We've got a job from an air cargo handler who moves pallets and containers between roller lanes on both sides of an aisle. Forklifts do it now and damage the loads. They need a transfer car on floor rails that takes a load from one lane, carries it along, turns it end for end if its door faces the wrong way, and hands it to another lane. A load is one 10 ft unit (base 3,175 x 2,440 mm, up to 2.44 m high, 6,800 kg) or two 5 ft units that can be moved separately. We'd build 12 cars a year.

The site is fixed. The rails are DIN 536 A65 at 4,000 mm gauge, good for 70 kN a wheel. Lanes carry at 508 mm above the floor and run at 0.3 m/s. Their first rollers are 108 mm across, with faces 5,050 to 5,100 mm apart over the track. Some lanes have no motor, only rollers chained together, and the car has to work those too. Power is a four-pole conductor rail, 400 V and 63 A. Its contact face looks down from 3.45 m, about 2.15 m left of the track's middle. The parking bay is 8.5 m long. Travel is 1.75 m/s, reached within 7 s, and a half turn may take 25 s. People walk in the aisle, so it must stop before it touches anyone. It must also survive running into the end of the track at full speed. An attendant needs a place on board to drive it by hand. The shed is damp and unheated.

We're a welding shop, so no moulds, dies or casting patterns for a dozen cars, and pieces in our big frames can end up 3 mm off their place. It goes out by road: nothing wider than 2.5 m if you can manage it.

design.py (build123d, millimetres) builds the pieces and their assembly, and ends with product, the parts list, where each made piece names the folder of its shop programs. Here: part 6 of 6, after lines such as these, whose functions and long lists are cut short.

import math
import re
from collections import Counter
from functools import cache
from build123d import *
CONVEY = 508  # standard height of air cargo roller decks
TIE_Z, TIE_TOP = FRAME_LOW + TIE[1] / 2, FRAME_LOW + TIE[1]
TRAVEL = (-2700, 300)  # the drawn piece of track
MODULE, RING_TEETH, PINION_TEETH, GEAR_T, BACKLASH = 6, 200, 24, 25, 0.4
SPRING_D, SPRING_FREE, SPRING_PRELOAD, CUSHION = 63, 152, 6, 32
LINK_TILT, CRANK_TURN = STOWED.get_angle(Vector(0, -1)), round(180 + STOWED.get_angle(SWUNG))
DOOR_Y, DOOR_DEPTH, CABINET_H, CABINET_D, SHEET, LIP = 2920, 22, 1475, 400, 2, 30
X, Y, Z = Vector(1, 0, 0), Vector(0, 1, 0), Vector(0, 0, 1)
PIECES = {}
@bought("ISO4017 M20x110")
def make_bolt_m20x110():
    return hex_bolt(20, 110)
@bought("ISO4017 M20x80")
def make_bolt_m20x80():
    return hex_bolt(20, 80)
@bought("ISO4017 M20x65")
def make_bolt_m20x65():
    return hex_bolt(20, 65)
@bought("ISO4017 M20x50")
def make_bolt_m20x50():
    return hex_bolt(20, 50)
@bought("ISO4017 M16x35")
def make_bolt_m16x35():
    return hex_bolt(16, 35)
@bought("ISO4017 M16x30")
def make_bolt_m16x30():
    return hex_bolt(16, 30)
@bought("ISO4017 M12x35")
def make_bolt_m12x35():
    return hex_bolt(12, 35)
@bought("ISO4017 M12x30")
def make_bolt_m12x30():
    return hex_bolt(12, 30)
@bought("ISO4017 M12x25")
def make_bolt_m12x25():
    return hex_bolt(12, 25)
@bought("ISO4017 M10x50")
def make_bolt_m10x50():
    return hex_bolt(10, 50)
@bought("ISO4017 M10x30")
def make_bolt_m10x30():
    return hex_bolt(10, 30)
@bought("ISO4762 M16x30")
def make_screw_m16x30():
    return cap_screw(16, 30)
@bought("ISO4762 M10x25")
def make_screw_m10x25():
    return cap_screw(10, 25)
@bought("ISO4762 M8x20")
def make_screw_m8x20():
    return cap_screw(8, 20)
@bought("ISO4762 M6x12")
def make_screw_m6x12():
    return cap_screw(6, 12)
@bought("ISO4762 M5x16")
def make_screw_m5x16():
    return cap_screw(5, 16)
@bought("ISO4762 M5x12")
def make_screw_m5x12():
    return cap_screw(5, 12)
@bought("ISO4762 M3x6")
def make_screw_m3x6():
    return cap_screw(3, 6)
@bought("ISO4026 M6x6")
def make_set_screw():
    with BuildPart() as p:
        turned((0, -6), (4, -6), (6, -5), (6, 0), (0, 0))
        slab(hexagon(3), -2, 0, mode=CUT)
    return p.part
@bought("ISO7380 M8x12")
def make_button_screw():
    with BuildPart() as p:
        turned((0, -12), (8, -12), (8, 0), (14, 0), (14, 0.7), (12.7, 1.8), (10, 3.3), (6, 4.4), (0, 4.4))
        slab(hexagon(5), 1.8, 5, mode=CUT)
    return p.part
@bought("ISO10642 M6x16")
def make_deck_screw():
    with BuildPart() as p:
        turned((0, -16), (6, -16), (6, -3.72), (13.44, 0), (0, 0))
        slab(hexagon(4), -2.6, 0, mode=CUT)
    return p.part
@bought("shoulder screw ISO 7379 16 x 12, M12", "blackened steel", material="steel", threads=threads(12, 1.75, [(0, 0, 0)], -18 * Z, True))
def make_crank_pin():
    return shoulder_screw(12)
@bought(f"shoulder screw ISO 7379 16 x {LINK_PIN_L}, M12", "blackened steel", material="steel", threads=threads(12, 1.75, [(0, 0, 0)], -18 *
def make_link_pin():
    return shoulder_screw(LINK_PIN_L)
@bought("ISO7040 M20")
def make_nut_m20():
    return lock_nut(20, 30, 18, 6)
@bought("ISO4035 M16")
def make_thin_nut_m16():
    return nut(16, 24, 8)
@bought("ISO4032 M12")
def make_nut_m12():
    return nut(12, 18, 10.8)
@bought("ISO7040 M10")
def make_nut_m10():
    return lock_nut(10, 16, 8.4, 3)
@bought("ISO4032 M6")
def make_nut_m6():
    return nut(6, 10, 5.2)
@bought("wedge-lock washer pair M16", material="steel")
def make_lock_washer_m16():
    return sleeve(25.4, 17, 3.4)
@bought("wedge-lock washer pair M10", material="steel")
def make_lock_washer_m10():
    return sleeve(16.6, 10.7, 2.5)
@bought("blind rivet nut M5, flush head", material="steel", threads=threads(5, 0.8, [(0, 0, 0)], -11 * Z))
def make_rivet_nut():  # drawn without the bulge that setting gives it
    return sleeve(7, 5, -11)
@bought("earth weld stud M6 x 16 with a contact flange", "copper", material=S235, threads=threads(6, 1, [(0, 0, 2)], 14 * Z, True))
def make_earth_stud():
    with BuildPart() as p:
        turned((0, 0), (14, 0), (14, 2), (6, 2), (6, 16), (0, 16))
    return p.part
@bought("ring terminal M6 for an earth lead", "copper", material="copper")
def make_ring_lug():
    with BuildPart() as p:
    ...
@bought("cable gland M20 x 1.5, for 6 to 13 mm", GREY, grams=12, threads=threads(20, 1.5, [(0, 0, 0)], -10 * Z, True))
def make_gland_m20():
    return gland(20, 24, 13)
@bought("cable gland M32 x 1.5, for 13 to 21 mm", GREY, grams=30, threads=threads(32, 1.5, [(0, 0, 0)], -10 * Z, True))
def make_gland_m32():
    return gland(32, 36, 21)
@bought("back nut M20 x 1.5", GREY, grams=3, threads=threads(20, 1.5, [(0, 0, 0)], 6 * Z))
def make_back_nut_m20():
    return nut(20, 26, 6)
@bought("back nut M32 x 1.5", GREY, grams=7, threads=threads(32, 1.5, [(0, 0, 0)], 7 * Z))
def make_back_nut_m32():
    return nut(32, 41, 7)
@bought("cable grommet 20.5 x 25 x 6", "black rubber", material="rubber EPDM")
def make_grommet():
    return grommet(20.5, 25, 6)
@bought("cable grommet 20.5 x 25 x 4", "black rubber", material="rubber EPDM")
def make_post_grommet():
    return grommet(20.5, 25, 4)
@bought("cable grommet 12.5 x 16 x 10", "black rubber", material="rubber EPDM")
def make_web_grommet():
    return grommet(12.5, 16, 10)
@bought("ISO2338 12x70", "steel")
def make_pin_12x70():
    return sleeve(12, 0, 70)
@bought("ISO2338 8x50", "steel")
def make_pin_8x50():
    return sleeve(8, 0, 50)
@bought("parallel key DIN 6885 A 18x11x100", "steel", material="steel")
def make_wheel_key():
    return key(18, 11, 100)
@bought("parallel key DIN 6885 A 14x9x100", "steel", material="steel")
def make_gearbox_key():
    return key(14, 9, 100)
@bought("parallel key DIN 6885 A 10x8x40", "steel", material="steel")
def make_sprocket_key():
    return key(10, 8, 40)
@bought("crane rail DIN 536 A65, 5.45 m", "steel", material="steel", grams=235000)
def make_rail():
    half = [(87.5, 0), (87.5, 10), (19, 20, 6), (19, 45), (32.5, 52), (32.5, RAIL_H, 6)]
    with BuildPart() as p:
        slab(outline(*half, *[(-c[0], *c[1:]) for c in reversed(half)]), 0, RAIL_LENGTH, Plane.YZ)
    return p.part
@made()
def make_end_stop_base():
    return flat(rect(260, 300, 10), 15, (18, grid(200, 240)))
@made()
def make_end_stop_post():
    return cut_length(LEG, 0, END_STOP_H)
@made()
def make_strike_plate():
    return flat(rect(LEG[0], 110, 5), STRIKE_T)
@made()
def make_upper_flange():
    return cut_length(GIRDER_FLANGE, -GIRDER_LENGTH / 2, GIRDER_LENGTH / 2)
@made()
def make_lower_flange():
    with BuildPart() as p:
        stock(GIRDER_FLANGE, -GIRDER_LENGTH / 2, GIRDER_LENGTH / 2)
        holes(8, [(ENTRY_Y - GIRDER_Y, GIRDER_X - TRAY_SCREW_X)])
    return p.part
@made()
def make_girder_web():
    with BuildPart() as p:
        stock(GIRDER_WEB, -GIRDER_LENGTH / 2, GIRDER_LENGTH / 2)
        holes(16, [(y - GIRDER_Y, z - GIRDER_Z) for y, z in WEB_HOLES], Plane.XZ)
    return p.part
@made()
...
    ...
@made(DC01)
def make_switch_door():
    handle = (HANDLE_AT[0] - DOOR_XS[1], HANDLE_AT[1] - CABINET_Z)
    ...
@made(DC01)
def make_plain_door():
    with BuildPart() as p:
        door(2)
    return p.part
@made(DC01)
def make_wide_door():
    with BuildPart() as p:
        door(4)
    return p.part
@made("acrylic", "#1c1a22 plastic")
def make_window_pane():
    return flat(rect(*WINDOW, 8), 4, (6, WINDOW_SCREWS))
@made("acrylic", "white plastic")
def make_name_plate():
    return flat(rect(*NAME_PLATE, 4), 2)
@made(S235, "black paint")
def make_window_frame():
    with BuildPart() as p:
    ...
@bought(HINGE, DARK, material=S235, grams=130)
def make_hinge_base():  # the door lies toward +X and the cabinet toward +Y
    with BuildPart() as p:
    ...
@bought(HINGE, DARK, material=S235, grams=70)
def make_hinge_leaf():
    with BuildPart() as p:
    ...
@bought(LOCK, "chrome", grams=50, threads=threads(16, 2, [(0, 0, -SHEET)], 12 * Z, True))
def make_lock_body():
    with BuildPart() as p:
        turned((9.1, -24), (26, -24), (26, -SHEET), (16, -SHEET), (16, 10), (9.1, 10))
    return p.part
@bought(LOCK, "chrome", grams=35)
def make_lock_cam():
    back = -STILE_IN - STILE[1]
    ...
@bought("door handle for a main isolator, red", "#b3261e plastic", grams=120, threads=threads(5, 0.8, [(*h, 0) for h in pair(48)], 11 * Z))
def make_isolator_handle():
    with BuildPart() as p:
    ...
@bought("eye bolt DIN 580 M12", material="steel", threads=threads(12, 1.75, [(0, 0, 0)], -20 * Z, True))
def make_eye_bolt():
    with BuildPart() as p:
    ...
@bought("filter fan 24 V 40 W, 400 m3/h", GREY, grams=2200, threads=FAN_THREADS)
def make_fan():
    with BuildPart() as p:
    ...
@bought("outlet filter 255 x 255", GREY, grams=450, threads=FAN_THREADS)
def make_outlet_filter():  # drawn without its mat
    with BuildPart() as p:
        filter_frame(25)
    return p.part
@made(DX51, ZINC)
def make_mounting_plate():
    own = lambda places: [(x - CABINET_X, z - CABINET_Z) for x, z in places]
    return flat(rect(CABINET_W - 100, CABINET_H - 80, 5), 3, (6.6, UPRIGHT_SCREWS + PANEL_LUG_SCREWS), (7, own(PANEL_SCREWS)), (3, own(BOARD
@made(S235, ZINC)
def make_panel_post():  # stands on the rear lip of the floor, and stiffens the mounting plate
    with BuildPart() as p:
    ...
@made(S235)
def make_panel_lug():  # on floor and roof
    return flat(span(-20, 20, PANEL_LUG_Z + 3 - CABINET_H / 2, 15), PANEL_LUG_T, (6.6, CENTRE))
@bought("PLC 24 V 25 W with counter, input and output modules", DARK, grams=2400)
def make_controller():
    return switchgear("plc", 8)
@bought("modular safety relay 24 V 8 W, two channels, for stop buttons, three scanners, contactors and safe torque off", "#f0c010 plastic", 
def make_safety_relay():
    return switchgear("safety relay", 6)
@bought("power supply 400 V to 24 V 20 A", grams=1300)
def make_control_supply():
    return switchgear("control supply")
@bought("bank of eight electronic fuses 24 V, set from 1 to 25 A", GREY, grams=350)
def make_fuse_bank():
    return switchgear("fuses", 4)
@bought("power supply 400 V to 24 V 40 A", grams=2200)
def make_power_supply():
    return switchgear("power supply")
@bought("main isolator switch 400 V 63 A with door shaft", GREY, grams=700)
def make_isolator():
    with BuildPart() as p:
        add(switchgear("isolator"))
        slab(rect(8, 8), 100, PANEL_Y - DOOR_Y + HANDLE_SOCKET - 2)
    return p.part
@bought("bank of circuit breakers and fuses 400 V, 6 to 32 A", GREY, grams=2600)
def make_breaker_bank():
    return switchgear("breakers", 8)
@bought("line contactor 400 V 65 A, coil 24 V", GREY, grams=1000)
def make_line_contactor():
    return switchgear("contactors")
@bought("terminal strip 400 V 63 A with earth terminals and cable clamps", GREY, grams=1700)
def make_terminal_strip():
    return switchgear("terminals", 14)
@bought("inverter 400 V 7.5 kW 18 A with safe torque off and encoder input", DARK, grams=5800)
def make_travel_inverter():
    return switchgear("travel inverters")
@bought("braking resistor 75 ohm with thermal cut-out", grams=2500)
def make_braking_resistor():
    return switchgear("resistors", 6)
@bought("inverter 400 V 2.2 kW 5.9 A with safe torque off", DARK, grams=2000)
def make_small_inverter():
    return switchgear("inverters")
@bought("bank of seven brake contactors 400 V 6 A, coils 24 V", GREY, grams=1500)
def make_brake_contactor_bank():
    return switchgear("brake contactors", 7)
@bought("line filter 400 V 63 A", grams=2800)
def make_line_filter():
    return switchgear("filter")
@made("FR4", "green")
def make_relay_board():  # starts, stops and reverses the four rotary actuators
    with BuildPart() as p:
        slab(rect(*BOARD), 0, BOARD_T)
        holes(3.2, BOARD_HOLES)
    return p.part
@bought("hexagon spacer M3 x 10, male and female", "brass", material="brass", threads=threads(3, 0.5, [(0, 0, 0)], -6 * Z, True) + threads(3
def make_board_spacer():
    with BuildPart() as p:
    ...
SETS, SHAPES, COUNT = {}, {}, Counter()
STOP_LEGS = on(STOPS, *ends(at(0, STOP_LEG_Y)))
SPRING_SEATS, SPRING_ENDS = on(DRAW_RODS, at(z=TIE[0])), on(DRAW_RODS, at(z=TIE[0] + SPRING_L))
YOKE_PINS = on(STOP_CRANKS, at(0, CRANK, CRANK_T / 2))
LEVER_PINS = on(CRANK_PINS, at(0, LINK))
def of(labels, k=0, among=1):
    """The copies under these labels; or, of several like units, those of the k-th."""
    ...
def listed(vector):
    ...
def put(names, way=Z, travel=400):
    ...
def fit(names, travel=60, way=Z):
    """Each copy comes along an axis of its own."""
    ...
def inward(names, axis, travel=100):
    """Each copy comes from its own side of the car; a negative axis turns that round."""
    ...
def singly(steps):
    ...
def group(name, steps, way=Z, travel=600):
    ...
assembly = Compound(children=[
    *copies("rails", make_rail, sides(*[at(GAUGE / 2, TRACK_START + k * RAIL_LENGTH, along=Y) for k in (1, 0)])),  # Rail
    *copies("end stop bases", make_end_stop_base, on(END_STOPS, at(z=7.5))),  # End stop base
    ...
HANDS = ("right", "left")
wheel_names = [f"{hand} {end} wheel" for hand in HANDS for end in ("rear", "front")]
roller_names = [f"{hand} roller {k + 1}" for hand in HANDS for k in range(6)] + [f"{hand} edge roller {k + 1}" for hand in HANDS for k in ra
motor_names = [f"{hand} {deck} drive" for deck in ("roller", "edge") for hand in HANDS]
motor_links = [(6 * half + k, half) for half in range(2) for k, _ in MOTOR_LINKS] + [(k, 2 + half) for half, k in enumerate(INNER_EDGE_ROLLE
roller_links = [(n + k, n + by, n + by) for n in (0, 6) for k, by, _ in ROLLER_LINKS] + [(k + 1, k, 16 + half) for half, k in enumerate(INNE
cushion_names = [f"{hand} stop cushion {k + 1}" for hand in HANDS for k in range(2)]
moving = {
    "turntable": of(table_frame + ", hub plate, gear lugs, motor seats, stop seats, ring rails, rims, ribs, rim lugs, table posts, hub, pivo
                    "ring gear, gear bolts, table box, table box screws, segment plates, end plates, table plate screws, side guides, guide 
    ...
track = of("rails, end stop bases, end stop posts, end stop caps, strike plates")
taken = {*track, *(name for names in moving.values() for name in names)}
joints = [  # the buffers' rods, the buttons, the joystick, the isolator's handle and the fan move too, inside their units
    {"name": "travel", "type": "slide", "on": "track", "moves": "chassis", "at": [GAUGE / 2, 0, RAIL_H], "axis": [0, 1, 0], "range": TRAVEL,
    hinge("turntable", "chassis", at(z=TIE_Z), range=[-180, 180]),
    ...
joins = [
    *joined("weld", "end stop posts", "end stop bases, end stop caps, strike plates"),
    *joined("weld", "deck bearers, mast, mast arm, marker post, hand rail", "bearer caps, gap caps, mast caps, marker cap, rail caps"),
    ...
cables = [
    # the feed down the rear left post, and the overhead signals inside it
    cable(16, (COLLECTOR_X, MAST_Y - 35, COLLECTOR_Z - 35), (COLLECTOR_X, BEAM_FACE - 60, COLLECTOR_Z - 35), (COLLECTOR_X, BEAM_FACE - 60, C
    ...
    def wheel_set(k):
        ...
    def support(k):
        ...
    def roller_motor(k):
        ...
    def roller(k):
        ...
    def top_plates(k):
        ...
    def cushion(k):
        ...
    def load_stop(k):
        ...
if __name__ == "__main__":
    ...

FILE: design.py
    def friction_drive(k):
        own, out = lambda labels: of(labels, k, 2), (X, -X)[k]
        bearing = lambda n: of("swing pillows, swing inserts", 3 * k + n, 6)
        drum = group(f"{HANDS[k]} drum motor", put(own("drum axles, drums, tyres")) + fit(own("drum shims")), -Z)
        steps = (put(own("arm tubes")) + inward(own("swing arms, free arms"), Y) + drum + fit(own("keepers")) + put(own("swing shafts"), Y, 700)
                 + put(bearing(0), -Y) + put(bearing(1), Y, 1700) + put(bearing(2), Y) + put(own("swing levers"), Y) + fit(own("arm screws, lever screws"))
                 + group(f"{HANDS[k]} swing link", put(own("links")) + fit(own("link bushes")), -Y, 15) + fit(own("lever pins"), 40))
        return (group(f"{HANDS[k]} friction drive", steps, out) + fit(own("swing bolts, swing set screws"), 100)
                + group(f"{HANDS[k]} swing crank", put(own("actuators, actuator shafts")) + fit(own("cranks")) + fit(own("crank dowels"), 80)) + fit(own("actuator screws"), 140)
                + fit(own("crank pins"), 40))

    chassis_weldment = [
        *put("lower flanges"), *put("webs"), *put("inner stiffeners, outer stiffeners"),
        *put("member caps"), *put("outer members"), *put("tapped flanges"), *put("member flanges"), *put("middle members"), *fit("member bolts"),
        *put("tray"), *fit("tray screws"), *inward("shelves", X), *put("support seats", -Z, 50), *put("pivot seat, drive seats, seat gussets, shelf ribs"),
        *put("upper flanges"), *fit("buffer plates"),
        *put("outer beams"), *put("outer flanges"), *put("inner flanges"), *put("middle beams"), *fit("beam bolts", 80), *fit("beam nuts"), *fit("beam caps"),
        *put("step cheeks", X), *put("boarding steps", X),
        *put("legs, braces, bar hangers", -Z, 50), *put("leg caps", -Z, 50), *fit("brace caps, sensor bar, scanner plates", 20), *put("props, doublers, torque lugs"), *put("carriers"),
        *put("edge bearers, pedestals, post pads, fascia brackets, index brackets"), *put("pedestal plates, edge posts"), *put("lane walls"), *put("skirts"),
        *put("skirt lugs, lane lugs, outer kerbs"), *put("joists"), *put("middle kerbs, deck bearers, deck pads, marker post"), *put("gap caps"),
        *fit("bearer caps, marker lug, marker cap, chassis studs"), *put("railing posts", Y), *put("toe boards, knee rails", Y), *put("hand rail"), *fit("rail caps"),
        *fit("grommets, web grommets, chassis earth lugs", 30), *fit("chassis earth nuts"),
    ]
    table_weldment = [
        *put("inner beams"), *put("long ties, end ties, short ties"), *put("side beams"), *put("gear lugs, motor hangers, deck lugs, ribs, bearing rails"),
        *put("hub plate, stop seats, stop shelves, vane", -Z), *singly(put("ring rails", -Z)), *singly(put("rims")), *put("rim lugs, table posts, table studs, driver post"),
        *fit("tie grommets, table earth lugs", 30), *fit("table earth nuts"),
    ]
    portals = [
        [*put(own("top beams")), *inward(own("posts"), Y), *put(own("feet"), -Z), *put(own("post caps")), *inward(own("knees"), X, 200), *inward(own("gussets"), -X),
         *fit(own("button pads, safety rail brackets")), *inward(own("gap lugs"), X),
         *(put("post lugs", X) + fit("lamp pad") + put("grab handle", Y), put("feed lugs, marker cell lug", -X))[k]]
        for k in range(2) for own in [lambda labels: of(labels, k, 2)]]
    cabinet = [
        *put("cabinet floor"), *put(of("panel lugs")[::2]), *fit("floor studs"), *put("cabinet walls"), *put("stiles"),
        *group("roof", put("cabinet roof") + put(of("panel lugs")[1::2], -Z) + fit("eyes") + fit("eye plates") + fit("eye nuts")),
        *put("doors", -Y), *put("hinge bases, hinge leaves", -Y), *fit("door studs"), *fit("door earth lugs, lip nuts"), *fit("door earth nuts"),
        *[{"put": of(labels), "path": [listed(120 * Z), listed(CABINET_D * Y)]} for labels in ("floor earth lugs, glands", "floor earth nuts")], *fit("gland nuts"),
        *put("locks, lock cams", Y, 60), *fit("lock nuts"), *fit("pane, handle, name plate"), *fit("window frame"), *fit("window screws, handle screws"),
        *fit("vents"), *fit("vent screws", 100),
    ]
    switch_panel = [
        *put("panel"), *put("panel posts", Y), *fit("panel nuts"), *fit("panel screws, switchgear, board spacers"), *fit("switchgear screws", 250),
        *fit("board"), *fit("board screws"),
    ]

    order = [
        *singly(put("rails")),
        *group("chassis", [*chassis_weldment, *(step for k in range(4) for step in wheel_set(k)), *fit("block bolts"), *fit("torque bolts", 100),
                           *put("turn motor, turn output", -Z), *fit("turn bolts"), *fit("pinion"), *fit("pinion washer"), *fit("pinion lock"), *fit("pinion bolt"),
                           *put("slip ring, rotor", -Z), *fit("slip ring screws", 160)]),
        *fit("buffers, buffer rods", 800), *fit("buffer bolts"), *put("pivot, splitter, shims"), *fit("pivot bolts, splitter screws, nipple"),
        *fit("index switch", way=-Z), *fit("index nuts", 40),
        *(step for k in range(8) for step in support(k)), *fit("fork bolts", 200),
        *group("turntable", [*table_weldment, *put("hub, table box, deck cells"), *put("pivot bush"), *put("ring gear, motor seats", -Z),
                             *fit("hub bolts, gear bolts, hanger bolts, table box screws, deck cell screws", 120)]),
        *put("thrust plate"), *fit("thrust screws"), *put("driver"), *fit("driver screws"), *(step for k in range(4) for step in cushion(k)), *load_stop(0), *load_stop(1),
        *friction_drive(0), *friction_drive(1), *(step for k in range(4) for step in roller_motor(k)), *(step for k in range(16) for step in roller(k)),
        {"put": of("table chains, edge chains, table motor chains, edge motor chains"), "in_place": "wound"},
        *put(of("idlers")[:12] + of("table spindles")), *put("treads, edge treads"), *fit("fascias, covers"), *inward("chain guards", X), *top_plates(0), *top_plates(1),
        *fit("tread screws, edge tread screws, table plate screws, guard screws, fascia screws, cover screws"),
        *put(of("idlers")[12:] + of("edge spindles")), *put("decks"), *put("deck tabs"), *singly(put("platforms", X)), *fit("edge plate screws, deck screws"),
        *group("right portal", portals[0]), *group("left portal", portals[1]), *singly(fit("foot screws, feed grommets")),
        *group("rear cross beam", put(of("cross beams", 0, 2)) + inward(of("cross plates", 0, 2), X) + put("mast, beacon bracket") + put("mast arm") + fit("mast caps")),
        *group("front cross beam", put(of("cross beams", 1, 2)) + inward(of("cross plates", 1, 2), X)), *fit("cross bolts"),
        *(step for k in range(3) for step in group(f"safety rail {k + 1}", put(of("safety rails", k, 3)) + inward(of("safety rail plates")[k::3], X))),
        *fit("safety rail bolts"),
        *group("cabinet", cabinet), {"put": of("cabinet bolts"), "path": [listed(120 * Z), listed(CABINET_D * Y)]},
        *group("switch panel", switch_panel, Y), *fit("panel lug screws"), *put("back wall", Y), *fit("back screws"),
        *group("desk stand", put("desk foot") + put("desk column") + put("desk bracket") + fit("desk grommets")), *fit("desk bolts"),
        *group("desk", put("desk body") + put("desk sides") + fit("desk lugs")), *fit("desk screws", 300),
        *group("desk lid", put("desk lid") + fit("controls") + fit("ring nuts")), *fit("lid screws"),
        *put("collector", Y), *singly(fit("fittings")),
        *(step for unit, count in (("stop boxes, mushrooms", 2), ("scanners, scanner windows, scanner plugs", 3)) for k in range(count) for step in put(of(unit, k, count), (-Y, -Y, Y)[k], 60)),
        *singly(fit("fitting screws")), *put("end stop bases"), *put("end stop posts"), *fit("end stop caps, strike plates"),
    ]

    product = {
        "name": "Rail-guided ULD transfer vehicle with turntable",
        "yearly": 12,

        "pieces": PIECES,
        "bodies": {"track": track, "chassis": [name for name in SHAPES if name not in taken], **moving},
        "joins": joins,
        "joints": joints,
        # The travel ends where the buffers touch; in a crash they give 600 mm more. A site's track is far longer than this piece
        "stops": [{"joint": "travel", "at": end, "between": of("buffer rods, strike plates", k, 4)} for k, end in enumerate(TRAVEL)]
        + [{"joint": f"door {k + 1}", "at": 90, "between": [of("doors")[k], of("hinge bases")[3 * k]]} for k in range(5)]
        + [{"joint": name, "at": end, "between": [of(label)[k], of("end ties")[k // 2]]}
           for k, name in enumerate(cushion_names) for end, label in ((0, "draw rods"), (CUSHION, "stroke sleeves"))],
        "springs": [{"copy": spring, "from": ["turntable", listed(seat.position)], "to": [name, listed(end.position)]}
                    for spring, name, seat, end in zip(of("stop springs"), cushion_names, SPRING_SEATS, SPRING_ENDS)],
        "loops": [loop for k, hand in enumerate(HANDS) for loop in (
            {"between": [f"{hand} load stop", f"{hand} stop crank"], "at": listed(YOKE_PINS[2 * k].position), "axis": [0, 1, 0], "type": "slot", "along": [1, 0, 0]},
            {"between": [cushion_names[2 * k + 1], f"{hand} load stop"], "at": listed(STOP_LEGS[2 * k + 1].position + TIE_TOP * Z), "axis": [0, 1, 0], "type": "slot", "along": [0, 0, 1]},
            {"between": [f"{hand} swing link", f"{hand} swing"], "at": listed(LEVER_PINS[k].position), "axis": [0, 1, 0]})],
        "couples": [
            *[{"follows": name, "drive": "travel", "between": [of("wheels")[k], of("rails")[k]], "friction": True} for k, name in enumerate(wheel_names)],
            {"follows": "turn pinion", "drive": "turntable", "ratio": -RING_TEETH / PINION_TEETH, "between": of("pinion, ring gear")},
            *[{"follows": roller_names[k], "drive": motor_names[by], "between": [of("sprockets")[k], of("motor sprockets")[by]], "belt": belt}
              for (k, by), belt in zip(motor_links, of("table motor chains, edge motor chains"))],
            *[{"follows": roller_names[k], "drive": roller_names[by], "between": [of("sprockets")[k], of("sprockets")[wheel]], "belt": belt}
              for (k, by, wheel), belt in zip(roller_links, of("table chains, edge chains"))],
        ],
        "drives": [
            # Two gearmotors of 470 N m, one on each rear wheel, give this force together; only the right one is named
            {"joint": "travel", "by": of("travel motors, travel outputs", 0, 2), "rated": 5970, "peak": 9000, "speed": 1750, "brake": True},
            # The gearmotor turns the pinion; its torque is given at the table, behind the 200:24 mesh.
            {"joint": "turntable", "by": of("turn motor, turn output"), "rated": 3600, "peak": 5400, "speed": 9, "brake": True},
            *[{"joint": name, "by": of("roller motors, motor shafts", k, 4), "rated": 185, "peak": 280 if "edge" in name else 185, "speed": 318, "brake": True} for k, name in enumerate(motor_names)],
            *[{"joint": f"{hand} stop crank", "by": of("stop actuators, stop hubs", k, 2), "rated": 100, "peak": 150, "speed": 90} for k, hand in enumerate(HANDS)],
            *[{"joint": f"{hand} swing crank", "by": of("actuators, actuator shafts", k, 2), "rated": 315, "peak": 470, "speed": 45} for k, hand in enumerate(HANDS)],
            *[{"joint": f"{hand} friction drive", "by": of("drum axles, drums", k, 2), "rated": 190, "peak": 280, "speed": 208} for k, hand in enumerate(HANDS)],
        ],
        "tools": [{"on": of("hub")[0], "at": [0, 0, CONVEY], "payload_kg": 6800}],  # the load lies on the rollers above the hub
        "carries": [{"on": of("tubes")[:12], "newtons": 66700}],
        "cables": cables,
        "order": order,
        "show": [
            {"move": {"right stop crank": 180, "right swing crank": CRANK_TURN}, "seconds": 0.6},
            {"move": {"right edge drive": -720, "right roller drive": -720, "left roller drive": -720, "right friction drive": 470}, "seconds": 1, "steady": True},
            {"move": {"right stop crank": 0, "right swing crank": 0}, "seconds": 0.6},
            {"move": {"travel": -2200}, "seconds": 1.5},
            {"move": {"turntable": 180}, "seconds": 2},
            {"move": {"right stop crank": 180, "left swing crank": CRANK_TURN}, "seconds": 0.6},
            {"move": {"left edge drive": -720, "right roller drive": 0, "left roller drive": 0, "left friction drive": 470}, "seconds": 1, "steady": True},
        ],
        "stands": False,
        "mounted": of("rails, end stop bases"),
        "spec": {"grams": 8000000, "volts": 400, "watts": 19000},
    }
